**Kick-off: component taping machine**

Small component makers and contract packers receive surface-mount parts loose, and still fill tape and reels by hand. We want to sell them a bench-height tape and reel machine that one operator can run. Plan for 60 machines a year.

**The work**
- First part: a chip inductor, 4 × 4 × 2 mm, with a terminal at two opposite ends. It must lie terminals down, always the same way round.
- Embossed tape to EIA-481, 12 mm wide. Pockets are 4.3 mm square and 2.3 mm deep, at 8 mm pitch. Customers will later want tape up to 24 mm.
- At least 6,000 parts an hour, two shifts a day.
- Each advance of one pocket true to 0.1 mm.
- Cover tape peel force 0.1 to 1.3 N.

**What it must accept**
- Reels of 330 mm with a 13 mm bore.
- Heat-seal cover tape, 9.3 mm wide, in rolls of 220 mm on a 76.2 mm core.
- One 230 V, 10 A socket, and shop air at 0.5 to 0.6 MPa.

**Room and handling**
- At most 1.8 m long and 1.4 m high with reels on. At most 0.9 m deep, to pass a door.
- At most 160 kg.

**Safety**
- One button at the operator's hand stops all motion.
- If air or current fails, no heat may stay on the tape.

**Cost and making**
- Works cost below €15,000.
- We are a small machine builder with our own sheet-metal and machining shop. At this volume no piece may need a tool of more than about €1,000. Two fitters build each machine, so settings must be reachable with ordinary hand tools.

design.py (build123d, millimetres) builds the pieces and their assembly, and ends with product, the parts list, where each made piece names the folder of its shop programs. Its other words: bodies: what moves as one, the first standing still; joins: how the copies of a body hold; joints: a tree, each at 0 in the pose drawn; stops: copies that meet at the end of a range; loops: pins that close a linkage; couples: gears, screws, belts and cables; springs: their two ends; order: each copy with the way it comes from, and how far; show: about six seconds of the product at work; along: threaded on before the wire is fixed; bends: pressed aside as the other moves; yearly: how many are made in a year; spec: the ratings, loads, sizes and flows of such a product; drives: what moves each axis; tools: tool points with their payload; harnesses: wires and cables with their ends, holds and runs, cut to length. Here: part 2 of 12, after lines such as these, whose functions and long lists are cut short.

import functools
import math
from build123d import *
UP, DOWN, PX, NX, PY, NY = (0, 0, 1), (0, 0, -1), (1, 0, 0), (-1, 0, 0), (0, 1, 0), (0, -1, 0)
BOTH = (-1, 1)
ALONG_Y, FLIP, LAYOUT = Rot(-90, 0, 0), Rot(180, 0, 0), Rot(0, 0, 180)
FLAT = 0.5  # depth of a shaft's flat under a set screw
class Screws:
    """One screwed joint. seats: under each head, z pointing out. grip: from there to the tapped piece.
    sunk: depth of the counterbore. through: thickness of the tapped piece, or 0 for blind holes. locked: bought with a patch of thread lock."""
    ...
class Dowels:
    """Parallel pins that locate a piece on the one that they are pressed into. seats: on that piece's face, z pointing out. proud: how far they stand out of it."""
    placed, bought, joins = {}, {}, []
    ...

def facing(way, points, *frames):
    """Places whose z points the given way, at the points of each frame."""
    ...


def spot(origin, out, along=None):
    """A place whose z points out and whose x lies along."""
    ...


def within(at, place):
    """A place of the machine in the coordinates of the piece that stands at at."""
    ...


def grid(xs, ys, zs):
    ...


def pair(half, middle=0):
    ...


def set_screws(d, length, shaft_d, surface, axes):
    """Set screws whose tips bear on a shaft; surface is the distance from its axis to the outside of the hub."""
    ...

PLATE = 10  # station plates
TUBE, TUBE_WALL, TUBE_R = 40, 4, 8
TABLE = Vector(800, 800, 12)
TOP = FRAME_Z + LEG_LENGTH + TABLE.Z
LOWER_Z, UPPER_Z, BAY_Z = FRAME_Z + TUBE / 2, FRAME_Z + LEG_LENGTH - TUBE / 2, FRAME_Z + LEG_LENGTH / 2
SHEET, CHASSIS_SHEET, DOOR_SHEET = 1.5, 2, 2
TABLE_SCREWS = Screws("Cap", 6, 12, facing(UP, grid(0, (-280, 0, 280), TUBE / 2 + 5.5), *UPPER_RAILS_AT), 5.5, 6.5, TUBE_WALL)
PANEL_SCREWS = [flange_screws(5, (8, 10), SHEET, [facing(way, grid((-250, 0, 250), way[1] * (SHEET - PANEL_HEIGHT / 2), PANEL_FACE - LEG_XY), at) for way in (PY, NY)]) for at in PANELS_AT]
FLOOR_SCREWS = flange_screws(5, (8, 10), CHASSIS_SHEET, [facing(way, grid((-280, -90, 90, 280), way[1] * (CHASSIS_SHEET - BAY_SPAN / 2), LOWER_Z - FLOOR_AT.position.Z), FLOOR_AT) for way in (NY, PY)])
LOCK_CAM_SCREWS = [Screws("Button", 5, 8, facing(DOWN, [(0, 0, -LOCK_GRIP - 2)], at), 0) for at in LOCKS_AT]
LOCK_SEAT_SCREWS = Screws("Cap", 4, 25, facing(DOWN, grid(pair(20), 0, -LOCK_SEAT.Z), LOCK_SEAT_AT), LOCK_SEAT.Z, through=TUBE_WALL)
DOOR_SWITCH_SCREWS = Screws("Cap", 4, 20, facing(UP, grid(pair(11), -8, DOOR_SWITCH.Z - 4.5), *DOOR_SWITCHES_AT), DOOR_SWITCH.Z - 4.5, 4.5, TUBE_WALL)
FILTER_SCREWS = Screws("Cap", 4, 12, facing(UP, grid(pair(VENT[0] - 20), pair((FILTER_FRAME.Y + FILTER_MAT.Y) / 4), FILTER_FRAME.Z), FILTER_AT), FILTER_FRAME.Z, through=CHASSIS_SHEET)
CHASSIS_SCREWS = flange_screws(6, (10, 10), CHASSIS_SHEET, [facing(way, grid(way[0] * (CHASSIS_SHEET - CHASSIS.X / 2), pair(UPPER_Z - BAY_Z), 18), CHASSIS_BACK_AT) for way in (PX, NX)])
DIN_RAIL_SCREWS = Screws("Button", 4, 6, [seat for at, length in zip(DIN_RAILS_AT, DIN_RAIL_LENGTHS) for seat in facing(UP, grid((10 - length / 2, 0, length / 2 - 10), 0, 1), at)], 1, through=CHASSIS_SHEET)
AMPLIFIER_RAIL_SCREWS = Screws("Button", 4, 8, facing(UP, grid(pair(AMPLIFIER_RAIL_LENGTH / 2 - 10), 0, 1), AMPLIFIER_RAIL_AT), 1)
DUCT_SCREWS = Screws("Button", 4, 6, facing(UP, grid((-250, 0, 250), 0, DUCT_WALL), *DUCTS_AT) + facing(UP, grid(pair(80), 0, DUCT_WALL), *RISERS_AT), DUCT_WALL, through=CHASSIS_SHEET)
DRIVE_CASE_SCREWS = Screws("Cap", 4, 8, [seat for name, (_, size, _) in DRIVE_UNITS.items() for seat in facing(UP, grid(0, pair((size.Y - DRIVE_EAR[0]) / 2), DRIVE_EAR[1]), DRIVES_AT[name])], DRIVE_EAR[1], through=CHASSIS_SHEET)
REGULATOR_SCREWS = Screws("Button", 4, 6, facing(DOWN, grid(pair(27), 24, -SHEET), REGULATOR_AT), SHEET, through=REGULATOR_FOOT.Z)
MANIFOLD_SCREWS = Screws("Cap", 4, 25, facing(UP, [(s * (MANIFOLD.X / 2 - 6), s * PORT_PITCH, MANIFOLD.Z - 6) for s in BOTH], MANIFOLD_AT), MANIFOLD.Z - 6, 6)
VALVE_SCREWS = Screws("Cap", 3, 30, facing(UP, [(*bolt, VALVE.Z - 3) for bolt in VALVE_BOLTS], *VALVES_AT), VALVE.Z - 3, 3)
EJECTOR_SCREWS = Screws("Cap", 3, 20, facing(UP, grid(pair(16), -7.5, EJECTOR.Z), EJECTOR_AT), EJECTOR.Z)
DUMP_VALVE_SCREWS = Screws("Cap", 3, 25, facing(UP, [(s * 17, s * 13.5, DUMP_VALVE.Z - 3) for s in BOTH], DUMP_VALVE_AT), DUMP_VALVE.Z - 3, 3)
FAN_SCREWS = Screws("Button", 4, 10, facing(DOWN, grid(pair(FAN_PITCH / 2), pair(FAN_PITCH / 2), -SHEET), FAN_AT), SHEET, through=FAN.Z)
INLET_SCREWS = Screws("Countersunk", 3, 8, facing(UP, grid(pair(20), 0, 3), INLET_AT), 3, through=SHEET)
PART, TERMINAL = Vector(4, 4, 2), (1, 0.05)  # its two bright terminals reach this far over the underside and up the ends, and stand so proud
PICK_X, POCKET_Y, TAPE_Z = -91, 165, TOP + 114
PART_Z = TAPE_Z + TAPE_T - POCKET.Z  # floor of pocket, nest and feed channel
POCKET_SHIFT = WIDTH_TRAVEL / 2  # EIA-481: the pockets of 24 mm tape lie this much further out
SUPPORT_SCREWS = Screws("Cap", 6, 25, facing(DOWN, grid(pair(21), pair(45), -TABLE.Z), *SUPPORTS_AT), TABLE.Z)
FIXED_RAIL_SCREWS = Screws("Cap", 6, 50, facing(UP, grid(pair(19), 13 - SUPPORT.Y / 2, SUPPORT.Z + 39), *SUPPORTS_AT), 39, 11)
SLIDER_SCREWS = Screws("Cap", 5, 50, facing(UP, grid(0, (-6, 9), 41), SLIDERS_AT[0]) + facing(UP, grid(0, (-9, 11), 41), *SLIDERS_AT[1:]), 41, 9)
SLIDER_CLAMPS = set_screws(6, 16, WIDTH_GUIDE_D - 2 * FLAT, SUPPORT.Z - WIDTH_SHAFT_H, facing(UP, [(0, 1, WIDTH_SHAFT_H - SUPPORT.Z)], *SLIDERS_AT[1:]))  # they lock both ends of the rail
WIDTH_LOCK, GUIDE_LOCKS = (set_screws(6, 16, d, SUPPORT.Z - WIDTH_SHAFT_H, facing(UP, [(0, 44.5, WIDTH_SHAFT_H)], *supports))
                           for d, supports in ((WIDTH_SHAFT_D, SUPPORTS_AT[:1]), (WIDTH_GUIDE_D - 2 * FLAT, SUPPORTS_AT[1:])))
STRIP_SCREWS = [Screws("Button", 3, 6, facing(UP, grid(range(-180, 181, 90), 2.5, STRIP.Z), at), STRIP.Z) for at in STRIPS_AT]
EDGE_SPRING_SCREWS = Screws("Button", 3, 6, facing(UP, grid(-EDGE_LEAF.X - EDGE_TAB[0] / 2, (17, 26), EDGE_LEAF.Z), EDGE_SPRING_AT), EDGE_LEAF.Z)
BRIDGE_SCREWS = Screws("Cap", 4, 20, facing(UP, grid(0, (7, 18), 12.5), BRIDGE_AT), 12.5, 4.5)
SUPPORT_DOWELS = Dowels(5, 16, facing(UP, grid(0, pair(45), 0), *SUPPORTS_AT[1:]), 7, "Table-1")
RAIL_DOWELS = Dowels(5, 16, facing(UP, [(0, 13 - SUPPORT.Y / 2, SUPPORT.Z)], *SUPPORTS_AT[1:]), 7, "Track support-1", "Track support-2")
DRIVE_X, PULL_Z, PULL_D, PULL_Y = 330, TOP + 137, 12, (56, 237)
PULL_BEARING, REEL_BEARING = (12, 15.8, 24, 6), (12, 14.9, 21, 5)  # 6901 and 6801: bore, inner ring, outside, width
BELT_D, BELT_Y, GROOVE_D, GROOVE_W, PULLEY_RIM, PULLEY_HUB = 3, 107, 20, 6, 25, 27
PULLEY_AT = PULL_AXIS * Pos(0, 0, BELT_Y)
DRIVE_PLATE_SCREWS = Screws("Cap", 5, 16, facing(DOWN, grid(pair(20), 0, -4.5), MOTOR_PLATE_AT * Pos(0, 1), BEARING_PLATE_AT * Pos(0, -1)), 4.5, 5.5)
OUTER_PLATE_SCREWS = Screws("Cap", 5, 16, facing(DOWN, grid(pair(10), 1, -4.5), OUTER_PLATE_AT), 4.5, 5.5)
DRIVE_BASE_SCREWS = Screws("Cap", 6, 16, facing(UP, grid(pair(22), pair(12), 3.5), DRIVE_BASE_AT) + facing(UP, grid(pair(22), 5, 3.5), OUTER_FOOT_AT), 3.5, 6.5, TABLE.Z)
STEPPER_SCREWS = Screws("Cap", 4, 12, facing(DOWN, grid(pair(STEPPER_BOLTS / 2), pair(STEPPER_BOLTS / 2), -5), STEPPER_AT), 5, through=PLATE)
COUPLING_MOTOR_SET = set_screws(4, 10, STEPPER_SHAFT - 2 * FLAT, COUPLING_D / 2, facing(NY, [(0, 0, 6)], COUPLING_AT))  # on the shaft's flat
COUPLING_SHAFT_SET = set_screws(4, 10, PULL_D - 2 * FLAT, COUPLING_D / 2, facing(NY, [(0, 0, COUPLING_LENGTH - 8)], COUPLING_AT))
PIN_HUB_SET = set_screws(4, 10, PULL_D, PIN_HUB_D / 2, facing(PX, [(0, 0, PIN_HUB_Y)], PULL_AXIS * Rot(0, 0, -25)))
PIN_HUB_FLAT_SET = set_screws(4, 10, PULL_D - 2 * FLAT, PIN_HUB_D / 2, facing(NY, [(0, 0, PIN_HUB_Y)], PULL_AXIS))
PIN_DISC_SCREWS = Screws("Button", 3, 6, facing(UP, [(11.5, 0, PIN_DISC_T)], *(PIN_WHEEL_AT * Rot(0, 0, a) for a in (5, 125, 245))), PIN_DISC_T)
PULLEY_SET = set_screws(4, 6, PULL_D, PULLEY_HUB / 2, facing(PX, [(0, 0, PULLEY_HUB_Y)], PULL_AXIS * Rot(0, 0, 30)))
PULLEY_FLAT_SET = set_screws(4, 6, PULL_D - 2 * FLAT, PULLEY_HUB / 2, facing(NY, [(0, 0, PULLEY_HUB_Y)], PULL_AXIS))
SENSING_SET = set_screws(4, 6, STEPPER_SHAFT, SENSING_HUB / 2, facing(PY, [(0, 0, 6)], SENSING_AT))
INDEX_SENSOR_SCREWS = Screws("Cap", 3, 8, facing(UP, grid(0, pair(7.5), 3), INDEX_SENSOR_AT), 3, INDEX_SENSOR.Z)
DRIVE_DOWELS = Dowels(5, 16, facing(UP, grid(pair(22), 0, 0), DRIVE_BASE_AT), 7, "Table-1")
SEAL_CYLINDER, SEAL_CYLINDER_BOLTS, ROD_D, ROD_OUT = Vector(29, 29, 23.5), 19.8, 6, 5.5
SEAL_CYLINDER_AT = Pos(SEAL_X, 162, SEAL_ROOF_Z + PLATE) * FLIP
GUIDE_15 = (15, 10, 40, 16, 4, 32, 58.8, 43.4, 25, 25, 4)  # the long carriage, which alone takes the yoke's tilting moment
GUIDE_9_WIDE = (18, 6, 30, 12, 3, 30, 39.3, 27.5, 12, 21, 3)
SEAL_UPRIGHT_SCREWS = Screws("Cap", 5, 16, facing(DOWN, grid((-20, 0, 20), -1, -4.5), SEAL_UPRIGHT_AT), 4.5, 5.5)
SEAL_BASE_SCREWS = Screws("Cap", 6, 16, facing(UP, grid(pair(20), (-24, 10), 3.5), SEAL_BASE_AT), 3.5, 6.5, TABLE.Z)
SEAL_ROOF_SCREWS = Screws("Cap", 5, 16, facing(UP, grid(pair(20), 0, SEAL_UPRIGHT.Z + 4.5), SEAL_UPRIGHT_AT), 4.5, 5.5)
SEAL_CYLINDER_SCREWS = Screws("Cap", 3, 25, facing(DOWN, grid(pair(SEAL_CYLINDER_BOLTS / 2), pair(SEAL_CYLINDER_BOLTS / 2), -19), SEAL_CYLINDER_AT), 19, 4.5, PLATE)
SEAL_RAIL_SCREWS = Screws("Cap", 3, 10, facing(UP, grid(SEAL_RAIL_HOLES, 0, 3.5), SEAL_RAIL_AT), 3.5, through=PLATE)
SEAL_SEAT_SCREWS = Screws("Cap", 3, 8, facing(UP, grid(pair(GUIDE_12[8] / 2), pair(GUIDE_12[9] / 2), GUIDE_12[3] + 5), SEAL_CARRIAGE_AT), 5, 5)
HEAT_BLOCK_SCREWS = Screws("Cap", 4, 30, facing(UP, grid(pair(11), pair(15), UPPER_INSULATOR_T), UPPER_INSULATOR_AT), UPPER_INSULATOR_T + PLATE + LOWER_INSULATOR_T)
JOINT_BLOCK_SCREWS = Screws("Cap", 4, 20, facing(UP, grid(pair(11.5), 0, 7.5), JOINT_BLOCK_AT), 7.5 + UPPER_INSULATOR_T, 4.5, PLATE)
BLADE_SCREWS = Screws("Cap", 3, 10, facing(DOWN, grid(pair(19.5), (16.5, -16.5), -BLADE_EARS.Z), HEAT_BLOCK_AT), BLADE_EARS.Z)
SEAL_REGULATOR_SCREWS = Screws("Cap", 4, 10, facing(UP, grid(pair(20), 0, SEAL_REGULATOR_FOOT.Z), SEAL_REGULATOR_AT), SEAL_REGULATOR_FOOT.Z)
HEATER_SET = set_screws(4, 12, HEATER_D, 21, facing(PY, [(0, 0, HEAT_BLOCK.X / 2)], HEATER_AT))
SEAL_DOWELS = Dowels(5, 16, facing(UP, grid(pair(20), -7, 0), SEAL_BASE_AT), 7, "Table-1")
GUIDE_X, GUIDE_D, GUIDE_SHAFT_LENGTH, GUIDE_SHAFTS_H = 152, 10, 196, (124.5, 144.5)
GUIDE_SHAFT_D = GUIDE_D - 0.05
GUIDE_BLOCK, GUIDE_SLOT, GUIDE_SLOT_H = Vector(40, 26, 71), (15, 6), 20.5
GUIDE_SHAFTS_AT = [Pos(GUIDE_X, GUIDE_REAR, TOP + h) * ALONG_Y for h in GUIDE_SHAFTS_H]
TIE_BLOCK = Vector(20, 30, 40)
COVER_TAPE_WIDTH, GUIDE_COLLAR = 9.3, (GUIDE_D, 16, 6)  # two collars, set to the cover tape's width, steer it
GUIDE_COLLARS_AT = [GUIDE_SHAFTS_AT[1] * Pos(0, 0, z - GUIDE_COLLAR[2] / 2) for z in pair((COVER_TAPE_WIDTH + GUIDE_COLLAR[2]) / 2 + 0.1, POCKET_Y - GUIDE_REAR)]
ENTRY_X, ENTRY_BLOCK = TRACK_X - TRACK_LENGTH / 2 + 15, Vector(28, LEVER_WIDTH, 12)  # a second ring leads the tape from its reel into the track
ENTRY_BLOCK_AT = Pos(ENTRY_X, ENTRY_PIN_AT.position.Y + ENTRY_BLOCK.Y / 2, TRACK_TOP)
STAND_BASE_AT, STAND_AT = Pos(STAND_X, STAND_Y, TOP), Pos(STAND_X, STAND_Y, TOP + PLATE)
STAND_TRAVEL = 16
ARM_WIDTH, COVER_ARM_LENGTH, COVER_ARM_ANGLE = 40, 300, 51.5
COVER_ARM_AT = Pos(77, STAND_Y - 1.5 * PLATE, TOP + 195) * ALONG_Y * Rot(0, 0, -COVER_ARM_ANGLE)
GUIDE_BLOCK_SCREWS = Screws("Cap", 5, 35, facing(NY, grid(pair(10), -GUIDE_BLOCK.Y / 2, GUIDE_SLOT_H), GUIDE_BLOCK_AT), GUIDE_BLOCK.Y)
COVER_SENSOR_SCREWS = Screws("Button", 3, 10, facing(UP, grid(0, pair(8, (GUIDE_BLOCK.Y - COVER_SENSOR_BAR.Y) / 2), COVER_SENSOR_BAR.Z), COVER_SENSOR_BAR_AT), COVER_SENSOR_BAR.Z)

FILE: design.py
ENTRY_SCREWS = Screws("Cap", 3, 12, facing(UP, grid(pair(9), 0, ENTRY_BLOCK.Z / 2), ENTRY_BLOCK_AT), ENTRY_BLOCK.Z / 2, ENTRY_BLOCK.Z / 2)
GUIDE_SHAFT_SETS = set_screws(4, 12, GUIDE_D, GUIDE_BLOCK.X / 2, facing(NX, [(0, 0, GUIDE_BLOCK.Y / 2)], *GUIDE_SHAFTS_AT))
TIE_BLOCK_SETS = set_screws(4, 5, GUIDE_D, TIE_BLOCK.X / 2, facing(NX, [(0, 0, GUIDE_SHAFT_LENGTH - TIE_BLOCK.Y / 2)], *GUIDE_SHAFTS_AT))
GUIDE_COLLAR_SETS = [set_screws(3, 4, GUIDE_SHAFT_D, GUIDE_COLLAR[1] / 2, facing(NY, [(0, 0, GUIDE_COLLAR[2] / 2)], at)) for at in GUIDE_COLLARS_AT]
STAND_SCREWS = Screws("Cap", 5, 16, facing(DOWN, grid((-28, 0, 28), 0, -4.5), STAND_AT), 4.5, 5.5)
STAND_BASE_SCREWS = Screws("Cap", 6, 16, facing(UP, grid(pair(30), pair(19, STAND_TRAVEL / 2), 3.5), STAND_BASE_AT), 3.5, 6.5, TABLE.Z)
COVER_ARM_SCREWS = Screws("Cap", 5, 12, facing(UP, grid(12, pair(12), PLATE + 3), COVER_ARM_AT), 3, 7, PLATE)

# ---------------------------------------------------------------- Reels
REEL_D, REEL_HUB_D, REEL_BORE, REEL_KEY, REEL_INSIDE, REEL_FLANGE = 330, 80, 13, (2.2, 10.5), 12.4, 1.5  # EIA-481
REEL_WIDTH = REEL_INSIDE + 2 * REEL_FLANGE
WINDOW_APEX, WINDOW_R, WINDOW_ANGLE, WINDOW_FILLET = (29, 19), 136, 84, 10
SPOKE_BELLY, SPOKE_BLEND = (85, 27), 150  # the two narrow spokes swell from the hub to here
COVER_REEL_D, COVER_REEL_WIDTH = 220, 21
CORE_D, CORE_HUB, CORE_GROOVE, CORE_RING_D = 76.2, (76, COVER_REEL_WIDTH + 0.4), (71.2, 4), 3  # an O-ring on a hub grips the cover tape's 3 inch core
REEL_Y, COVER_REEL_Y, ARBOR_D = 131, 124, 12.7
SPINDLE_D, SPINDLE_SEAT = ARBOR_D - 0.04, REEL_BEARING[0] + 0.01  # slides in the flanges; m5 in the bearings
ARM_MOUNT, ARM_REACH, LINK_LENGTH = Vector(PLATE, 60, TUBE), 150, 120
TAKE_UP_ARM_Y, PAY_OFF_ARM_Y = 69, 112  # the pay-off arm lies on the link's side of its reel
LINK_ANGLES, REEL_ANGLES = (41.5, 144), (97, 239)  # take-up, pay-off
ARM_MOUNTS_AT = [Pos(s * TABLE.X / 2, y, UPPER_Z) * Rot(0, 0, 90 - 90 * s) for s, y in ((1, TAKE_UP_ARM_Y), (-1, PAY_OFF_ARM_Y))]
LINKS_AT = [Pos((at * Pos(ARM_REACH, 0)).position) * Pos(0, -1.5 * PLATE) * ALONG_Y * Rot(0, 0, -a) for at, a in zip(ARM_MOUNTS_AT, LINK_ANGLES)]
HOUSING_D, HOUSING_LENGTH, HOUSING_LIP, HOUSING_BOLTS, SPINDLE_LENGTH = 40, 30, 2, 30, 200
HOUSINGS_AT = [LINKS_AT[0] * Pos(LINK_LENGTH, 0, PLATE), COVER_ARM_AT * Pos(COVER_ARM_LENGTH, 0, PLATE)]
REEL_BEARINGS_AT = [HOUSINGS_AT[0] * Pos(0, 0, z) for z in (HOUSING_LENGTH - HOUSING_LIP - REEL_BEARING[3], 0)]
SPACER_LENGTH, SPACER_BORE = HOUSING_LENGTH - HOUSING_LIP - 2 * REEL_BEARING[3], 18.5
PAY_OFF_AT, PAY_OFF_SPINDLE_LENGTH = LINKS_AT[1] * Pos(LINK_LENGTH, 0), 257  # this spindle stands still in its link and the hub behind it; only the reel turns
SPINDLE_COLLAR = (14.5, 4)  # diameter, length
FLANGE_D, FLANGE_T, FLANGE_HUB, LOCK_COLLAR_D, LOCK_COLLAR_LENGTH = 80, 10, 40, 60, 22
REEL_SPRING = (1.2, 16.4, 28, 40)  # wire, outside, fitted, free
DRAG_SPRING = (1, 16, *REEL_SPRING[2:])  # the lighter one of pay-off and cover tape
CLUTCH_FELT = (30, 76, 1)  # each reel slips on it: the take-up at 0.1 N m with its spring's 10 N, the others at 0.045 N m with 4.5 N, more or less as the collar is set
# The face of each flange, and the face that its reel lies on: take-up, pay-off, cover tape
FLANGES_AT = [Pos(at.position.X, y, at.position.Z) * ALONG_Y * Rot(0, 0, -a) for at, y, a in zip((HOUSINGS_AT[0], PAY_OFF_AT, HOUSINGS_AT[1]), (REEL_Y, REEL_Y, COVER_REEL_Y - CLUTCH_FELT[2]), (*REEL_ANGLES, 180))]
REELS_AT = [at * Pos(0, 0, CLUTCH_FELT[2]) for at in FLANGES_AT]
CORE_AT = REELS_AT[2] * Pos(0, 0, CORE_HUB[1] / 2)
DISCS_AT = [at * Pos(0, 0, width) for at, width in zip(REELS_AT, (REEL_WIDTH, REEL_WIDTH, CORE_HUB[1]))]
REEL_SPRINGS_AT = [at * Pos(0, 0, FLANGE_T) for at in DISCS_AT]
LOCK_COLLARS_AT = [at * Pos(0, 0, REEL_SPRING[2]) for at in REEL_SPRINGS_AT]
PAY_OFF_HUB_AT = FLANGES_AT[1] * Pos(0, 0, PAY_OFF_AT.position.Y - REEL_Y)
PAY_OFF_SPINDLE_AT = PAY_OFF_HUB_AT * Pos(0, 0, -2 * FLANGE_T) * Rot(0, 0, 90)
SPINDLES_AT = [reel * Pos(0, 0, at.position.Y - reel.position.Y) * Rot(0, 0, 90) for at, reel in zip(HOUSINGS_AT, REELS_AT[::2])]
SPINDLE_FLAT, PAY_OFF_FLATS, COVER_FLAT = (34, 182), [(0, 14), (31, 169)], (8, 182)  # flange and collar can be set anywhere along them
TAKE_UP_PULLEY_AT, TAKE_UP_HUB = FLANGES_AT[0] * Pos(0, 0, BELT_Y - REEL_Y), 10
BELT_SPAN = Vector(REELS_AT[0].position.X - DRIVE_X, PULL_Z - REELS_AT[0].position.Z)
BELT_AT = PULLEY_AT * Rot(0, 0, math.degrees(math.atan2(BELT_SPAN.Y, BELT_SPAN.X)))

ARM_MOUNT_SCREWS = Screws("Cap", 6, 12, facing(PX, grid(-6.5, pair(20), 0), *ARM_MOUNTS_AT), 3.5, 6.5, TUBE_WALL)
ARM_SCREWS = [Screws("Cap", 5, 16, facing(NX, grid(-4.5, 0, pair(11)), at), 4.5, 5.5) for at in ARM_MOUNTS_AT]
LINK_SCREWS = [Screws("Cap", 8, 12, facing(DOWN, [(0, 0, 7.5)], at), 2.5, 7.5, PLATE) for at in LINKS_AT]
HOUSING_SCREWS = [Screws("Cap", 4, 12, facing(DOWN, [(HOUSING_BOLTS / 2, 0, -5)], *(at * Rot(0, 0, a) for a in (0, 120, 240))), 5, 5) for at in HOUSINGS_AT]
PAY_OFF_HUB_SCREWS = Screws("Cap", 4, 12, facing(UP, [(HOUSING_BOLTS / 2, 0, 5)], *(PAY_OFF_HUB_AT * Rot(0, 0, a) for a in (60, 180, 300))), 5, 5)
FLANGE_SETS = [set_screws(5, 12, SPINDLE_D - 2 * FLAT, FLANGE_HUB / 2, facing(PX, [(0, 0, -1.5 * FLANGE_T)], at)) for at in (*FLANGES_AT, PAY_OFF_HUB_AT)]
LOCK_COLLAR_SETS = [set_screws(5, 12, SPINDLE_D - 2 * FLAT, FLANGE_HUB / 2, facing(PX, [(0, 0, 16)], at)) for at in LOCK_COLLARS_AT]
COVER_SPINDLE_SET = set_screws(5, 12, SPINDLE_D - 2 * FLAT, HOUSING_D / 2, facing(NY, [(0, 0, 20)], SPINDLES_AT[1]))
TAKE_UP_SET = set_screws(3, 6, SPINDLE_D - 2 * FLAT, PULLEY_RIM / 2, facing(PX, [(0, 0, -(TAKE_UP_HUB + GROOVE_W / 2) / 2)], TAKE_UP_PULLEY_AT))

# ---------------------------------------------------------------- Pick-and-place unit
# Its frame lies on the back plate's face at the motor's axis: x along the traverse, y up, z toward the cover.
CRANK_R, OVERSWING, ROLLER_D, ROLLER_W, ROLLER_STUD = 50, 6, 13, 9, 5  # past each dead centre the cam locks the yoke and the nozzle goes straight down
PLUNGE = CRANK_R * math.sin(math.radians(OVERSWING))
ROLLER_WAY = ROLLER_D + 0.04  # width of the ground slots that the crank's rollers run in
PICK_FACE_X, PICK_Z, NEST_Y = -156, TOP + 342, POCKET_Y - 2 * CRANK_R
PICK_AT = Plane((PICK_FACE_X, POCKET_Y - CRANK_R, PICK_Z), PY, PX).location
PICK_FOOT, PICK_FOOT_AT = Vector(160, 108, PLATE), Pos(-146, 61, TOP)
PICK_UPRIGHT, PICK_UPRIGHT_AT = Vector(PLATE, 100, 285), Pos(PICK_FACE_X - 1.5 * PLATE, NEST_Y, TOP + PLATE)
BACK_PLATE, BACK_PLATE_BOTTOM, BACK_PLATE_HOLES = Vector(250, 173.5, PLATE), -106.5, grid(pair(109), (-76, -21, 34), 0)
HOOD_T, HOOD_DEPTH, HOOD_SIDE_R, HOOD_TOP_R = 1.5, 48, 18.5, 8.5  # inside sizes
HOOD_DRAFT = 3
HOOD_SLOPE, HOOD_GRIP = math.tan(math.radians(HOOD_DRAFT)), HOOD_T + 0.48
SERVO, SERVO_BOLTS, SERVO_PILOT, SERVO_SHAFT, SERVO_FLANGE, KEY, KEYWAY_DEPTH = Vector(60, 60, 120), 70, 50, (14, 30), 7.5, 5, 2.3
SERVO_AT = PICK_AT * Pos(0, 0, -PLATE)
SERVO_SOCKETS_AT = {plug: SERVO_AT * spot((SERVO.X / 2 + 6.5, -10, z), NY, UP) for plug, z in (("Mini-Fit 2x3", -68), ("Micro-Fit 2x3", -90))}  # power and brake, encoder
CROSS_Y, CROSS_RAIL_LENGTH, CROSS_RAIL_HOLES = -89, 250, range(-105, 96, GUIDE_15[2])  # the rail covers the whole traverse
HOOD_NOTCH = (GUIDE_15[0] + 4, GUIDE_15[1] + 2, 3)  # the cross rail passes: width, height, corner radius
CROSS_RAIL_AT, CROSS_CARRIAGE_AT = PICK_AT * Pos(-25, CROSS_Y), PICK_AT * Pos(-CRANK_R, CROSS_Y)
RAIL_BLOCK, RAIL_BLOCK_X, RAIL_BLOCKS_Y = Vector(26, 10, 9), 87, pair(GUIDE_15[0] / 2 + 5, CROSS_Y)  # they line the rail up and stop its carriage
RAIL_BLOCK_TOE = 1.5  # height of the end that the carriage runs over
YOKE_T, YOKE_WIDTH, YOKE_SPAN, YOKE_BAR, YOKE_WINDOW, YOKE_SLOT = 6, 84, (-105, 63), (144, 19), (56, 49), 58
YOKE_TONGUE = Vector(GUIDE_9_WIDE[5] + 2, 47, 3.5)  # backs the lower carriage
YOKE_SPACER, YOKE_SPACER_AT = Vector(80, 51, 6), PICK_AT * Pos(-CRANK_R, -80.5, GUIDE_15[3])
YOKE_AT = PICK_AT * Pos(-CRANK_R, 0, GUIDE_15[3] + YOKE_SPACER.Z)
LOCK_ROLLER_Y, LOCK_ROLLER_SPREAD = 52, 15
LOCK_ROLLERS_AT = [YOKE_AT * Pos(x, LOCK_ROLLER_Y) * FLIP for s in BOTH for x in pair(LOCK_ROLLER_SPREAD, s * CRANK_R)]
ECCENTRIC = 0.25  # by their studs the lock rollers are set on the cam without play
CAM_R, CAM_T, CAM_HUB, CAM_HOLES = round(math.hypot(LOCK_ROLLER_Y, LOCK_ROLLER_SPREAD) - ROLLER_D / 2, 1), 5, (27, 15), (15, 30)
CAM_AT = PICK_AT * Pos(0, 0, GUIDE_15[3]) * Rot(0, 0, 180)
CAM_FLANK = [(CRANK_R, 9), (26, 9), (31.5, 25), (28, 35), (13, 45.8), (13, CAM_R + 5)]  # lets the yoke's rollers by
CRANK_SPACER, CRANK_SPACER_T, CRANK_ROLLER_W = (ROLLER_STUD + 0.1, 8), 2, 4  # one roller runs in the yoke's slot, a second in the lift head's groove
CRANK_PIN_AT = CAM_AT * Pos(CRANK_R, 0)
CRANK_SPACERS_AT = [CRANK_PIN_AT * Pos(0, 0, CAM_T + k * (CRANK_SPACER_T + CRANK_ROLLER_W)) for k in range(2)]
CRANK_ROLLERS_AT = [at * Pos(0, 0, CRANK_SPACER_T) for at in CRANK_SPACERS_AT]
CRANK_PIN_GRIP, CRANK_PIN_HEAD, CRANK_PIN_THREAD, CRANK_PIN_SLOT = CAM_T + 2 * (CRANK_SPACER_T + CRANK_ROLLER_W), 3, (-5, 0.3), Vector(CRANK_SPACER[1], 1, 1.5)
CRANK_NUT_AT = CRANK_PIN_AT * FLIP
LIFT_AT = YOKE_AT * Pos(0, 0, YOKE_T + GUIDE_9_WIDE[3])  # on the back of the lift rail, in line with the crank's roller
LIFT_RAIL_LENGTH, LIFT_RAIL_Y, LIFT_RAIL_HOLES, LIFT_CARRIAGES_Y = 200, -112, range(-90, 91, GUIDE_9_WIDE[2]), (-80, -139.5)
LIFT_RAIL_AT, *LIFT_CARRIAGES_AT = (LIFT_AT * Plane((0, y, 0), PY, DOWN).location for y in (LIFT_RAIL_Y, *LIFT_CARRIAGES_Y))
RAIL_BLOCKS_AT = [PICK_AT * Pos(s * RAIL_BLOCK_X, y) * Rot(0, 0, 90 - 90 * s) for s in BOTH for y in RAIL_BLOCKS_Y]
STOP_PAD, STOP_GAP = Vector(5, 9, 2), 1  # so far beyond each end of the traverse
STOP_X = CRANK_R + GUIDE_15[6] / 2 + STOP_GAP + STOP_PAD.Z
STOP_PADS_AT = [PICK_AT * spot((s * STOP_X, y, RAIL_BLOCK.Z - STOP_PAD.X / 2), (-s, 0, 0), UP) for s in BOTH for y in RAIL_BLOCKS_Y]
CARRIAGE_KEY_AT = YOKE_AT * Pos(-(GUIDE_9_WIDE[5] + RAIL_BLOCK.Y) / 2, LIFT_CARRIAGES_Y[0], YOKE_T) * Rot(0, 0, 90)
LIFT_STOP, LIFT_STOP_AT = Vector(74, 14, 5), YOKE_AT * Pos(0, -55, YOKE_T)
HEAD, HEAD_STEM, HEAD_HOLE = Vector(45, 22, 11.5), Vector(16, 87, 5), 8
LIFT_DOG = Vector(14, 31, HEAD.Z - GUIDE_9_WIDE[1])  # meets the lift stop 0.8 past the plunge, before the nozzle's spring is used up
LIFT_DOG_AT = LIFT_AT * Pos(0, -(HEAD.Y + LIFT_DOG.Y) / 2, -HEAD.Z)
FLAG, FLAG_T = Vector(63, 25, 24), 1
FLAG_AT = LIFT_AT * Pos(8 - FLAG.X / 2, -21.5, HEAD_STEM.Z + FLAG_T) * FLIP
HOME_BRACKET, HOME_BRACKET_AT = Vector(15, 12, 22), PICK_AT * Pos(-104.5, -44)
HOME_SENSOR, HOME_SENSOR_AT = Vector(14, 15, 6), HOME_BRACKET_AT * Pos(0, 1.5, HOME_BRACKET.Z)
HOLDER, HOLDER_HOLE = Vector(25, 46, 8), 6
HOLDER_AT = LIFT_AT * Pos(0, LIFT_RAIL_Y - LIFT_RAIL_LENGTH / 2 + HOLDER.Y / 2)
NOZZLE_ARM, NOZZLE_ARM_MIDDLE, NOZZLE_BOSS = Vector(47, 18, 6), (-11.5, 2.5), Vector(15.5, 10, 13.5)  # its heel covers the rail's end, which so cannot leave the carriages
NOZZLE_ARM_AT = Pos(PICK_X, NEST_Y, PICK_Z + LIFT_RAIL_Y - LIFT_RAIL_LENGTH / 2 - NOZZLE_ARM.Z)
NOZZLE_D, NOZZLE_BORE, NOZZLE_EYE, NOZZLE_GIVE, NOZZLE_STEM, NOZZLE_COLLAR, NOZZLE_NOTCH = 3, 1.8, 1.5, 1.2, 17, (12, 1), 1.5
NOZZLE_SPRING = (0.3, 4.2, 5.2, 8)  # wire, outside, fitted, free
NOZZLE_AT = NOZZLE_ARM_AT * Pos(0, 0, -NOZZLE_GIVE)  # on top of its collar
NOZZLE_TIP = round(NOZZLE_AT.position.Z - PLUNGE - PART_Z - PART.Z, 2)
NOZZLE_CLIP_Z = NOZZLE_GIVE + NOZZLE_BOSS.Z
VACUUM_PORT_D, VACUUM_PORT_H, ELBOW, ELBOW_BARB = 2.5, 8.5, Vector(7, 7, 8), 10  # the hose ends on the arm, and so cannot twist the nozzle
ELBOW_AT = NOZZLE_ARM_AT * spot((NOZZLE_ARM_MIDDLE[0] + NOZZLE_ARM.X / 2, 0, VACUUM_PORT_H), PX, UP)
ELBOW_TIP, NOZZLE_EYE_Z = spot((ELBOW_BARB, 0, ELBOW.Z / 2), PX), VACUUM_PORT_H + NOZZLE_GIVE / 2
GUARD_PLAY = 0.5  # a comb shuts the cover from below; its middle tine passes between the two lift carriages
GUARD, GUARD_AT = Vector(244, PLATE + HOOD_DEPTH - GUARD_PLAY, 4), PICK_AT * spot((0, BACK_PLATE_BOTTOM, -PLATE), NY, PX)
GUARD_LANES = [(within(GUARD_AT, at).position.Y - thick / 2, thick + 2 * GUARD_PLAY) for at, thick in ((YOKE_AT * Pos(0, 0, YOKE_T), YOKE_TONGUE.Z), (LIFT_AT, GUIDE_9_WIDE[1]))]  # middle, width
GUARD_LANE_END, TINE_PITCH = CRANK_R + YOKE_TONGUE.X / 2 + 5, 13
GUARD_BAR, GUARD_BAR_AT = Vector(8, 2 * TINE_PITCH + 7, 2), GUARD_AT * Pos(-100, GUARD.Y - TINE_PITCH - 3.5) * FLIP  # ties the tines' ends together

PICK_UPRIGHT_SCREWS = Screws("Cap", 6, 16, facing(DOWN, grid(0, (-38, 0, 38), -3.5), PICK_UPRIGHT_AT), 3.5, 6.5)
PICK_FOOT_SCREWS = Screws("Cap", 6, 16, facing(UP, grid(pair(68), pair(39, POCKET_SHIFT / 2), 3.5), PICK_FOOT_AT), 3.5, 6.5, TABLE.Z)
PICK_DOWELS = Dowels(5, 16, facing(UP, [(s * 68, POCKET_SHIFT / 2 - s * 18, 0) for s in BOTH], PICK_FOOT_AT), 7, "Table-1")  # the station slides on them to the pockets of wider tape
TABLE_DOWELS = SUPPORT_DOWELS, DRIVE_DOWELS, SEAL_DOWELS, PICK_DOWELS
BACK_PLATE_SCREWS = Screws("Cap", 5, 12, facing(DOWN, grid((-68, -15), (-101, -57), -PLATE - 3), PICK_AT), 3, 7, PLATE)
SERVO_SCREWS = Screws("Cap", 5, 16, facing(DOWN, [(SERVO_BOLTS / 2, 0, -SERVO_FLANGE)], *(SERVO_AT * Rot(0, 0, a) for a in range(45, 360, 90))), SERVO_FLANGE, through=PLATE)
CROSS_RAIL_SCREWS = Screws("Cap", 3, 12, facing(UP, grid(CROSS_RAIL_HOLES[1:], 0, 5.5), CROSS_RAIL_AT), 5.5, through=PLATE)
RAIL_BLOCK_SCREWS = Screws("Button", 3, 8, facing(UP, grid(pair(8), 0, RAIL_BLOCK_TOE), *RAIL_BLOCKS_AT), RAIL_BLOCK_TOE, RAIL_BLOCK.Z - RAIL_BLOCK_TOE, PLATE, locked=True)
CARRIAGE_KEY_SCREWS = Screws("Button", 3, 6, facing(UP, grid(pair(8), 0, RAIL_BLOCK_TOE), CARRIAGE_KEY_AT), RAIL_BLOCK_TOE, RAIL_BLOCK.Z - RAIL_BLOCK_TOE, YOKE_T, locked=True)
YOKE_SPACER_SCREWS = Screws("Cap", 3, 6, facing(UP, grid(pair(GUIDE_15[8] / 2), pair(GUIDE_15[9] / 2), GUIDE_15[3] + 2.7), CROSS_CARRIAGE_AT), 2.7, 3.3)
YOKE_SCREWS = Screws("Countersunk", 4, 12, facing(UP, grid(pair(31), (-97, -68), YOKE_T), YOKE_AT), YOKE_T, through=YOKE_SPACER.Z)
LIFT_CARRIAGE_SCREWS = [Screws("Countersunk", 3, length, facing(UP, grid(pair(GUIDE_9_WIDE[8] / 2), pair(GUIDE_9_WIDE[9] / 2), GUIDE_9_WIDE[3] + length - 2.5), at), length - 2.5, 0.5) for at, length in zip(LIFT_CARRIAGES_AT, (8, 6))]
LIFT_STOP_SCREWS = Screws("Countersunk", 3, 10, facing(UP, grid(pair(30), -1.5, LIFT_STOP.Z), LIFT_STOP_AT), LIFT_STOP.Z, through=YOKE_T)
HEAD_SCREWS = Screws("Cap", 3, 6, facing(UP, grid(LIFT_RAIL_HOLES[4:-1], 0, 1.5), LIFT_RAIL_AT), 1.5, through=HEAD_STEM.Z)
HOLDER_SCREWS = Screws("Cap", 3, 8, facing(UP, grid(LIFT_RAIL_HOLES[:2], 0, 1.5), LIFT_RAIL_AT), 1.5, through=HOLDER.Z)
LIFT_DOG_SCREW = Screws("Countersunk", 3, 16, facing(UP, [(LIFT_RAIL_HOLES[-1], 0, HEAD.Z)], LIFT_RAIL_AT), HEAD.Z, through=HEAD_STEM.Z)
FLAG_SCREWS = Screws("Button", 3, 5, facing(UP, grid(pair(4), -18, HEAD_STEM.Z + FLAG_T), LIFT_AT), FLAG_T, through=HEAD_STEM.Z)
NOZZLE_ARM_SCREWS = Screws("Countersunk", 3, 12, facing(NY, grid(pair(4.5, NOZZLE_ARM_MIDDLE[1]), -HOLDER.Y / 2 - NOZZLE_ARM.Z, HOLDER.Z / 2 + 0.5), HOLDER_AT), NOZZLE_ARM.Z)
NOZZLE_KEY = Dowels(2, 6, facing(DOWN, [(-5, 0, 0)], NOZZLE_ARM_AT), NOZZLE_GIVE + NOZZLE_COLLAR[1], "Nozzle arm-1")  # keeps the nozzle from turning
CAM_SET = set_screws(4, 6, SERVO_SHAFT[0], CAM_HUB[0] / 2, facing(NY, [(0, 0, -CAM_HUB[1] / 2)], CAM_AT))
HOME_BRACKET_SCREWS = Screws("Cap", 3, 12, facing(DOWN, grid(pair(4), 2, -6.5), HOME_BRACKET_AT), 6.5, 3.5)
HOME_SENSOR_SCREWS = Screws("Cap", 2.5, 10, facing(UP, grid(pair(4), -4, HOME_SENSOR.Z), HOME_SENSOR_AT), HOME_SENSOR.Z)
HOOD_SCREWS = Screws("Button", 3, 8, [seat for way in (PX, NX) for seat in facing(way, grid(way[0] * (BACK_PLATE.X / 2 + HOOD_GRIP), (-62, 28), -PLATE / 2), PICK_AT)], HOOD_GRIP)
GUARD_SCREWS = Screws("Button", 3, 10, facing(UP, grid(range(-111, 112, 74), PLATE / 2, GUARD.Z), GUARD_AT), GUARD.Z)
GUARD_BAR_SCREWS = Screws("Cap", 2.5, 6, facing(UP, grid(0, (-TINE_PITCH, 0, TINE_PITCH), GUARD_BAR.Z), GUARD_BAR_AT), GUARD_BAR.Z, through=GUARD.Z)

# ---------------------------------------------------------------- Pick nest
CHANNEL_END, CHANNEL_WIDTH, VIBRATION_GAP = NEST_Y - 7.5, PART.X + 0.3, 0.5
NEST_POST, NEST_POST_AT = Vector(30, 34, 94), Pos(PICK_X, 71, TOP + PLATE)
NEST_SEAT, NEST_BLOCK_T = Vector(40, 30, 8), 4
NEST_AT = Pos(PICK_X, CHANNEL_END + VIBRATION_GAP + NEST_SEAT.Y / 2, PART_Z)
JAW_CYLINDER, JAW_CYLINDER_BOLTS, JAW_STROKE = Vector(25, 25, 27), 16.2, 10

JAW_CYLINDER_AT = Plane((PICK_X - NEST_POST.X / 2 - JAW_CYLINDER.Z, NEST_Y, TOP + 90), UP, NX).location
JAW_AT, JAW_ARM = Pos((JAW_CYLINDER_AT * Pos(0, 0, ROD_OUT)).position), Vector(6, 10, 33)
NEST_WALLS, NEST_MOUTH, NEST_ROOF = (PART.X / 2 - CHANNEL_WIDTH, PART.X / 2), (5.2, 3), (PART.Z + 0.5, 0.3)  # the second wall is the part's datum; the roof keeps the next part down
JAW_SPRING, JAW_GIVE = (0.4, 4.4, 10.5, 14.5), 0.8  # wire, outside, fitted, free; the finger presses the part on the datum with 1.5 N while the jaw goes on
FINGER_AT, FINGER_TONGUE = spot((PICK_X - PART.X / 2, NEST_Y, PART_Z + PART.Z / 2), NX, PY), Vector(PART.Y - 0.1, PART.Z - 0.1, 20)
FINGER_D, FINGER_STEM_D, FINGER_LENGTH = 5, 2.96, 55
FINGER_SEAT = FINGER_AT.position.X - JAW_AT.position.X - JAW_SPRING[2]
FINGER_CLIP_Z, JAW_SPRING_AT = FINGER_SEAT + JAW_SPRING[2] + JAW_ARM.X + JAW_GIVE, FINGER_AT * Pos(0, 0, FINGER_SEAT)
NEST_SENSOR_D, FIBRE_SLEEVE, NEST_SENSOR_AT = 1.5, 18, Pos(PICK_X + PART.X, NEST_Y, PART_Z + 1.5) * Rot(0, 90, 0)
PORT_INSET = 6
FITTINGS_AT = [seat for at, size in ((SEAL_CYLINDER_AT, SEAL_CYLINDER), (JAW_CYLINDER_AT, JAW_CYLINDER)) for seat in facing(PY, grid(0, size.Y / 2, (-PORT_INSET, PORT_INSET - size.Z)), at)]

NEST_POST_SCREWS = Screws("Cap", 6, 16, facing(DOWN, grid(0, pair(9), -3.5), NEST_POST_AT), 3.5, 6.5)
NEST_POST_DOWELS = Dowels(5, 16, facing(UP, grid(pair(10), 0, 0), NEST_POST_AT), 7, "Pick foot plate-1")
NEST_SCREWS = Screws("Countersunk", 4, 20, facing(UP, grid(pair(8), 8, NEST_BLOCK_T), NEST_AT), NEST_BLOCK_T + NEST_SEAT.Z)
NEST_DOWELS = Dowels(3, 20, facing(UP, [(0, 10.5, -NEST_SEAT.Z), (10.5, -1.5, -NEST_SEAT.Z)], NEST_AT), NEST_SEAT.Z + NEST_BLOCK_T, "Nest post-1")
JAW_CYLINDER_SCREWS = Screws("Cap", 3, 30, facing(UP, [(s * JAW_CYLINDER_BOLTS / 2, -s * JAW_CYLINDER_BOLTS / 2, -3.5) for s in BOTH], JAW_CYLINDER_AT), JAW_CYLINDER.Z - 3.5, 3.5)
JAW_SCREW = Screws("Cap", 3, 10, facing(NX, [(-JAW_ARM.X, 0, 0)], JAW_AT), JAW_ARM.X)

# ---------------------------------------------------------------- Feeders
LEAF, LEAF_HOLES, LEAF_WASHER = Vector(20, 76, 1.2), pair(29), (6.4, 17, 3)  # the bowl's, tuned near 100 Hz
AIR_GAP, ARMATURE_T, MAGNET_FOOT, MAGNET_LEAD_HOLE = 0.5, 6, 3, 9
LEAD_WAY = 14  # the magnets' leads have this room where bowl and linear feeder are set forward with the pick station
BOWL_AXIS = Pos(-200, -231, TOP)
SHROUD_D, SHROUD_T, SHROUD_SPAN = 220, 1, (2, 97)
BUFFER = (20, 19.5, 6, 10, 6.5)  # diameter, height under load, thread, stud, tapped depth
BUFFER_SHIM, FEEDER_SHIM = (6.2, 20, 0.5), (5.2, 15, 0.5)  # chosen at assembly, so that the parts step down from bowl to channel to nest
OUTLET_DROP, NEST_DROP = 0.3, 0.2
BUFFERS_AT = [BOWL_AXIS * Rot(0, 0, a) * Pos(88, 0, BUFFER_SHIM[2]) for a in (85, 205, 325)]
BOWL_BASE_D, BOWL_BASE_T, BOWL_BASE_AT = SHROUD_D - 2 * SHROUD_T - 0.3, 25, BOWL_AXIS * Pos(0, 0, BUFFER_SHIM[2] + BUFFER[1])
SPIDER_D, SPIDER_T, SPIDER_BOSS, SPIDER_AT = 200, 18, (100, 2), BOWL_AXIS * Pos(0, 0, 78)
SPIDER_KEY_HOLE = 12  # with the bowl off, a key reaches the screws in the base's slots
BOWL_LEAF_R, BOWL_LEAF_H, BOWL_LEAF_LEAN, BOWL_LEAVES, LEAF_NOTCH = 85, 59.5, 20, 2, LEAF.X / 2 + 3
BOWL_SEATS_AT = [BOWL_AXIS * Rot(0, 0, a) * Pos(BOWL_LEAF_R, 0, BOWL_LEAF_H) * Rot(BOWL_LEAF_LEAN - 90, 0, 0) for a in (0, 120, 240)]
BOWL_MAGNET, BOWL_MAGNET_AT = Vector(66, 30, 26.5), BOWL_BASE_AT * Pos(0, 0, BOWL_BASE_T)
BOWL_ARMATURE_AT = BOWL_MAGNET_AT * Pos(0, 0, BOWL_MAGNET.Z + AIR_GAP)
BOWL_AT = SPIDER_AT * Pos(0, 0, SPIDER_T + SPIDER_BOSS[1])
BOWL_D, BOWL_HEIGHT, TRAY_D, TRAY_HEIGHT, TRAY_WALL, BOWL_FLOOR, BOWL_CONE = 150, 43, 265, 30, 3, 4, 10
TRAY_NOTCH = (78, 20)  # the corner that makes room for the feed channel
SPIRAL_R, SPIRAL_STEP, SPIRAL_RISE, SPIRAL_TURNS, CHUTE_RIB = 53, 6, 7, 3, 12
OUTLET_R, OUTLET_Z = PICK_X - BOWL_AXIS.position.X, PART_Z + NEST_DROP + OUTLET_DROP - BOWL_AT.position.Z
WELL_R, CONE_RADII, SPIRAL_WIDTH = SPIRAL_R - SPIRAL_STEP - 0.05, (10, 34), SPIRAL_STEP + 2
SPIRAL_RADII, SPIRAL_FLOORS = (SPIRAL_R, SPIRAL_R + SPIRAL_TURNS * SPIRAL_STEP), (BOWL_FLOOR - 0.05, BOWL_FLOOR - 0.05 + SPIRAL_TURNS * SPIRAL_RISE)
CHUTE_R, CHUTE_FLOORS = (OUTLET_R + SPIRAL_RADII[1] + 0.05 - CHANNEL_WIDTH / 2) / 2, (SPIRAL_FLOORS[1] - 0.05, OUTLET_Z)
CHUTE_X = OUTLET_R - CHUTE_R
RIM_END_Y = -38  # where the chute leaves the bowl, the rim ends with a land before it thins out
WIPER_ANGLE, WIPER_SKEW, WIPER_T, WIPER_GAP = 30, 25, 0.8, PART.Z + 0.8  # on the last turn it sweeps off what stands on edge or lies on another part
WIPER_TURNS = SPIRAL_TURNS - (180 - WIPER_ANGLE) / 360
WIPER = Vector(12, 22, round(BOWL_HEIGHT - SPIRAL_FLOORS[0] - WIPER_TURNS * SPIRAL_RISE - WIPER_GAP, 1))
WIPER_ROOT_AT = BOWL_AT * Rot(0, 0, WIPER_ANGLE) * Pos(SPIRAL_R + WIPER_TURNS * SPIRAL_STEP, 0, BOWL_HEIGHT) * Rot(0, 0, WIPER_SKEW)
WIPER_AT = WIPER_ROOT_AT * Pos(WIPER.X / 2, WIPER.Y / 2 - 2, WIPER_T) * FLIP
WIPER_NOTCH, WIPER_NOTCH_AT = Vector(4, 10, WIPER.Z), WIPER_ROOT_AT * Pos(0.6, 1)  # the blade's leading edge is let into the wall
# Behind the wiper two fibres, one on each side of a jet, look low at the parts' sides. They see a bright terminal only on a part that lies pads down and crosswise,
# and one or the other sees it all the while that this part is before the jet. The jet blows while neither does, and so sends all other parts back into the bowl
SORTER_ANGLE, SORTER_SPREAD, BOWL_FIBRE_D, JET_ORIFICE, JET_STEM, JET_BARB, JET_BORES = 90, 1.15, 1, (0.8, 2.5), (2, 7), (3, 14), (1, 1.8)
*BOWL_FIBRES_AT, JET_AT = (BOWL_AT * Rot(0, 0, angle) * Pos(SPIRAL_R + turns * SPIRAL_STEP, 0, SPIRAL_FLOORS[0] + turns * SPIRAL_RISE + height) * Rot(0, 90 - slant, 0) * Pos(0, 0, setback)
                           for angle, height, slant, setback in (*((angle, 0.7, 10, 0.3) for angle in pair(SORTER_SPREAD, SORTER_ANGLE)), (SORTER_ANGLE, 1.5, 20, JET_ORIFICE[1]))
                           for turns in [SPIRAL_TURNS - (180 - angle) / 360])
JET_THROTTLE_AT = Pos(-190, -45, TOP)  # the jet's air comes up through the table, and is set here with the parts running
JET_FITTING_AT = JET_THROTTLE_AT * Pos(0, 0, -TABLE.Z) * FLIP
FEEDER_BASE, FEEDER_BASE_AT = Vector(86, 136, PLATE - FEEDER_SHIM[2]), Pos(PICK_X, -64, TOP + FEEDER_SHIM[2])
FEEDER_AT, FEEDER_WIDTH, FEEDER_LEAN = Pos(PICK_X, -43, TOP + PLATE), 58, 23
FEEDER_SLOPE, FEEDER_RISE = math.tan(math.radians(FEEDER_LEAN)), math.cos(math.radians(FEEDER_LEAN))
FEEDER_COVER = (90, 63, 84)  # length, height of the knee, height
# Channel and counter-mass swing against each other on two drive leaves, near 100 Hz. The counter-mass stands on two soft leaves of the same lean,
# which keep the shaking from the table and let nothing pitch, so that the whole channel throws alike
FEEDER_SEATS, FEEDER_ROWS, LEAF_CLAMP, LEAF_CLAMP_HOLES, FEEDER_RELIEF = 60, (8, 40, 76), Vector(44, 10, 2.5), pair(13), 1.5  # rows: the clamps on foot, mass and carrier, up the slant
ISOLATOR_LEAF, DRIVE_LEAF = (Vector(LEAF_CLAMP.X, upper - lower + LEAF_CLAMP.Y, t) for lower, upper, t in zip(FEEDER_ROWS, FEEDER_ROWS[1:], (0.3, 0.6)))
FEEDER_LANDS = [[round(s * FEEDER_RISE, 1) for s in pair(LEAF_CLAMP.Y / 2, row)] for row in FEEDER_ROWS]
FEEDER_FOOT_T, FEEDER_MASS_SPAN, FEEDER_CARRIER_SPAN, FEEDER_CORE_WIDTH = 15, (16.5, 61.5), (63, 85), FEEDER_WIDTH - 2 * SHEET - 3
FEEDER_ENDS_AT = [FEEDER_AT * Pos(0, s * FEEDER_SEATS / 2) * Rot(FEEDER_LEAN - 90, 0, 0) * Rot(0, 90 - 90 * s, 0) for s in BOTH]  # their y runs down the slant
ISOLATOR_LEAVES_AT, DRIVE_LEAVES_AT = ([end * Pos(0, -(lower + upper) / 2, z) for end in FEEDER_ENDS_AT] for lower, upper, z in zip(FEEDER_ROWS, FEEDER_ROWS[1:], (DRIVE_LEAF.Z, 0)))
LEAF_CLAMPS_AT = [[end * Pos(0, -row, DRIVE_LEAF.Z + z) for end in FEEDER_ENDS_AT] for row, z in zip(FEEDER_ROWS, (ISOLATOR_LEAF.Z, ISOLATOR_LEAF.Z, 0))]
FEEDER_MASS_AT, FEEDER_CARRIER_AT = (FEEDER_AT * Pos(0, -z * FEEDER_SLOPE, z) for z, _ in (FEEDER_MASS_SPAN, FEEDER_CARRIER_SPAN))
FEEDER_MAGNET, FEEDER_MAGNET_SLOT = Vector(32, 16, 24.5), 28
FEEDER_MAGNET_AT = FEEDER_AT * Pos(0, -16.5, FEEDER_CARRIER_SPAN[0] - ARMATURE_T - AIR_GAP - FEEDER_MAGNET.Z)
FEEDER_ARMATURE_AT = FEEDER_MAGNET_AT * Pos(0, 0, FEEDER_MAGNET.Z + AIR_GAP)
FEEDER_COVERS_AT = [FEEDER_AT * Plane((x, 0, 0), PY, PX).location for x in pair(FEEDER_WIDTH / 2)]
FEEDER_BAR, FEEDER_BAR_AT = Vector(FEEDER_WIDTH, 141, PLATE), Pos(PICK_X, -61.5, TOP + PLATE + FEEDER_CARRIER_SPAN[1])
CHANNEL_BAR, CHANNEL_T, CHANNEL_COVER_T = 50, 9.5, 7.5
SIGHT_SLOT, SIGHT_SLOT_END, CHANNEL_MOUTH, MOUTH_RAMPS = 2.5, 10, (6, 8), (0.5, 1)  # the mouth's floor and roof slope too
CHANNEL_Z = FEEDER_BAR_AT.position.Z + PLATE
CHANNEL_FLOOR = PART_Z + NEST_DROP - CHANNEL_Z
CHANNEL_START, CHANNEL_JOINT, COVER_JOINT = BOWL_AXIS.position.Y + TRAY_NOTCH[1] + 2 * VIBRATION_GAP, -158, -163
CHANNEL_AT, CHANNEL_COVER_AT = Pos(PICK_X, CHANNEL_JOINT, CHANNEL_Z), Pos(PICK_X, COVER_JOINT, CHANNEL_Z + CHANNEL_T)
QUEUE_SENSOR_AT = Pos(PICK_X + CHANNEL_BAR / 2 - FIBRE_SLEEVE, -100, CHANNEL_Z + CHANNEL_T - NEST_SENSOR_D / 2) * Rot(0, 90, 0)  # stops the bowl while parts stand this far back
SPLICE, SPLICE_AT = Vector(46, 72, 4), Pos(PICK_X, -171, CHANNEL_Z)

BUFFER_SCREWS = Screws("Cap", 6, 20, facing(UP, [(0, 0, BUFFER[1] + 14.5)], *BUFFERS_AT), 14.5, 10.5)
BOWL_LEAF_SCREWS = [Screws("Cap", 6, 16, facing(UP, [(0, y, BOWL_LEAVES * LEAF.Z + LEAF_WASHER[2])], *BOWL_SEATS_AT), BOWL_LEAVES * LEAF.Z + LEAF_WASHER[2]) for y in LEAF_HOLES]  # upper, lower
BOWL_MAGNET_SCREWS = Screws("Cap", 4, 10, facing(UP, grid(pair(BOWL_MAGNET.X / 2 + 5), pair(9), MAGNET_FOOT), BOWL_MAGNET_AT), MAGNET_FOOT)
BOWL_ARMATURE_SCREWS = Screws("Countersunk", 5, 16, facing(DOWN, grid(pair(20), 0, 0), BOWL_ARMATURE_AT), ARMATURE_T)
SHROUD_SCREWS = Screws("Button", 4, 8, facing(PX, [(SHROUD_D / 2, 0, BOWL_BASE_T / 2)], *(BOWL_BASE_AT * Rot(0, 0, a) for a in (105, 225, 345))), SHROUD_T)
BOWL_SCREW = Screws("Cap", 8, 25, facing(UP, [(0, 0, BOWL_CONE)], BOWL_AT), BOWL_CONE, through=SPIDER_T + SPIDER_BOSS[1])
WIPER_SCREWS = Screws("Button", 3, 6, facing(UP, [(BOWL_D / 2 - 3, 0, BOWL_HEIGHT + WIPER_T)], *(BOWL_AT * Rot(0, 0, WIPER_ANGLE + a) for a in (6, 12))), WIPER_T)
FEEDER_BASE_SCREWS = Screws("Cap", 5, 16, facing(UP, grid(pair(35.5), pair(55, POCKET_SHIFT / 2), FEEDER_BASE.Z - 5.5), FEEDER_BASE_AT), PLATE - 5.5, 5.5, TABLE.Z)
FEEDER_FOOT_SCREWS = Screws("Cap", 6, 16, facing(DOWN, grid(pair(14), -4, -3), FEEDER_AT), 3, FEEDER_BASE.Z - 3, FEEDER_FOOT_T)
FEEDER_LEAF_SCREWS = [Screws("Cap", 4, 12, facing(UP, grid(LEAF_CLAMP_HOLES, 0, LEAF_CLAMP.Z), *clamps), LEAF_CLAMP.Z + leaves)
                      for clamps, leaves in zip(LEAF_CLAMPS_AT, (ISOLATOR_LEAF.Z, ISOLATOR_LEAF.Z + DRIVE_LEAF.Z, DRIVE_LEAF.Z))]  # foot, mass, carrier
FEEDER_MAGNET_SCREWS = Screws("Cap", 4, 10, facing(UP, grid(pair(FEEDER_MAGNET.X / 2 + 5), 0, MAGNET_FOOT), FEEDER_MAGNET_AT), MAGNET_FOOT)
FEEDER_ARMATURE_SCREWS = Screws("Countersunk", 4, 12, facing(DOWN, grid(pair(6), 0, 0), FEEDER_ARMATURE_AT), ARMATURE_T)
FEEDER_COVER_SCREWS = Screws("Button", 3, 6, [seat for way in (PX, NX) for seat in facing(way, grid(way[0] * FEEDER_WIDTH / 2, pair(20, -3), 7), FEEDER_AT)], SHEET)
FEEDER_BAR_SCREWS = Screws("Cap", 5, 16, facing(UP, grid(0, pair(15, -15), 4.5), FEEDER_BAR_AT), 4.5, 5.5)
CHANNEL_SCREWS = Screws("Cap", 4, 20, facing(UP, grid(pair(17, PICK_X), (-120, -60, 0), CHANNEL_Z + 12)), 12, 5, PLATE)
SPLICE_SCREWS = Screws("Cap", 4, 16, facing(UP, grid(pair(17), (-29, -3, 26), 12), SPLICE_AT), 12, 5, SPLICE.Z)

# ---------------------------------------------------------------- Control post
POST_D, POST_WALL, POST_HEIGHT, POST_FLANGE, POST_BOLTS = 30, 2, 410, (60, 5), 48
POST_AT = Pos(50, -250, TOP)
POST_BUSH_BORE = 10
POST_FLANGES_AT = [POST_AT, POST_AT * Pos(0, 0, POST_HEIGHT) * FLIP]
CONSOLE = Vector(180, 150, 70)
CONSOLE_AT = POST_AT * Plane((0, CONSOLE.Z / 2, POST_HEIGHT + CONSOLE.Y / 2), PX, NY).location  # on its face; z runs into the box
CONSOLE_FRONT, LID_AT = CONSOLE_AT * Rot(0, 180, 0), CONSOLE_AT * Pos(0, 0, CONSOLE.Z)
LID_LUG = Vector(8, 8, 10)
LID_LUGS_AT = [LID_AT * Pos(p) for p in grid(pair((CONSOLE.X - LID_LUG.X) / 2 - SHEET), pair((CONSOLE.Y - LID_LUG.Y) / 2 - SHEET), 0)]
SCREEN, SCREEN_AT = Vector(112, 62, 25), CONSOLE_FRONT * Pos(0, 34)
SCREEN_SOCKET_AT = SCREEN_AT * spot((-25, -SCREEN.Y / 2, -19), NY, PX)
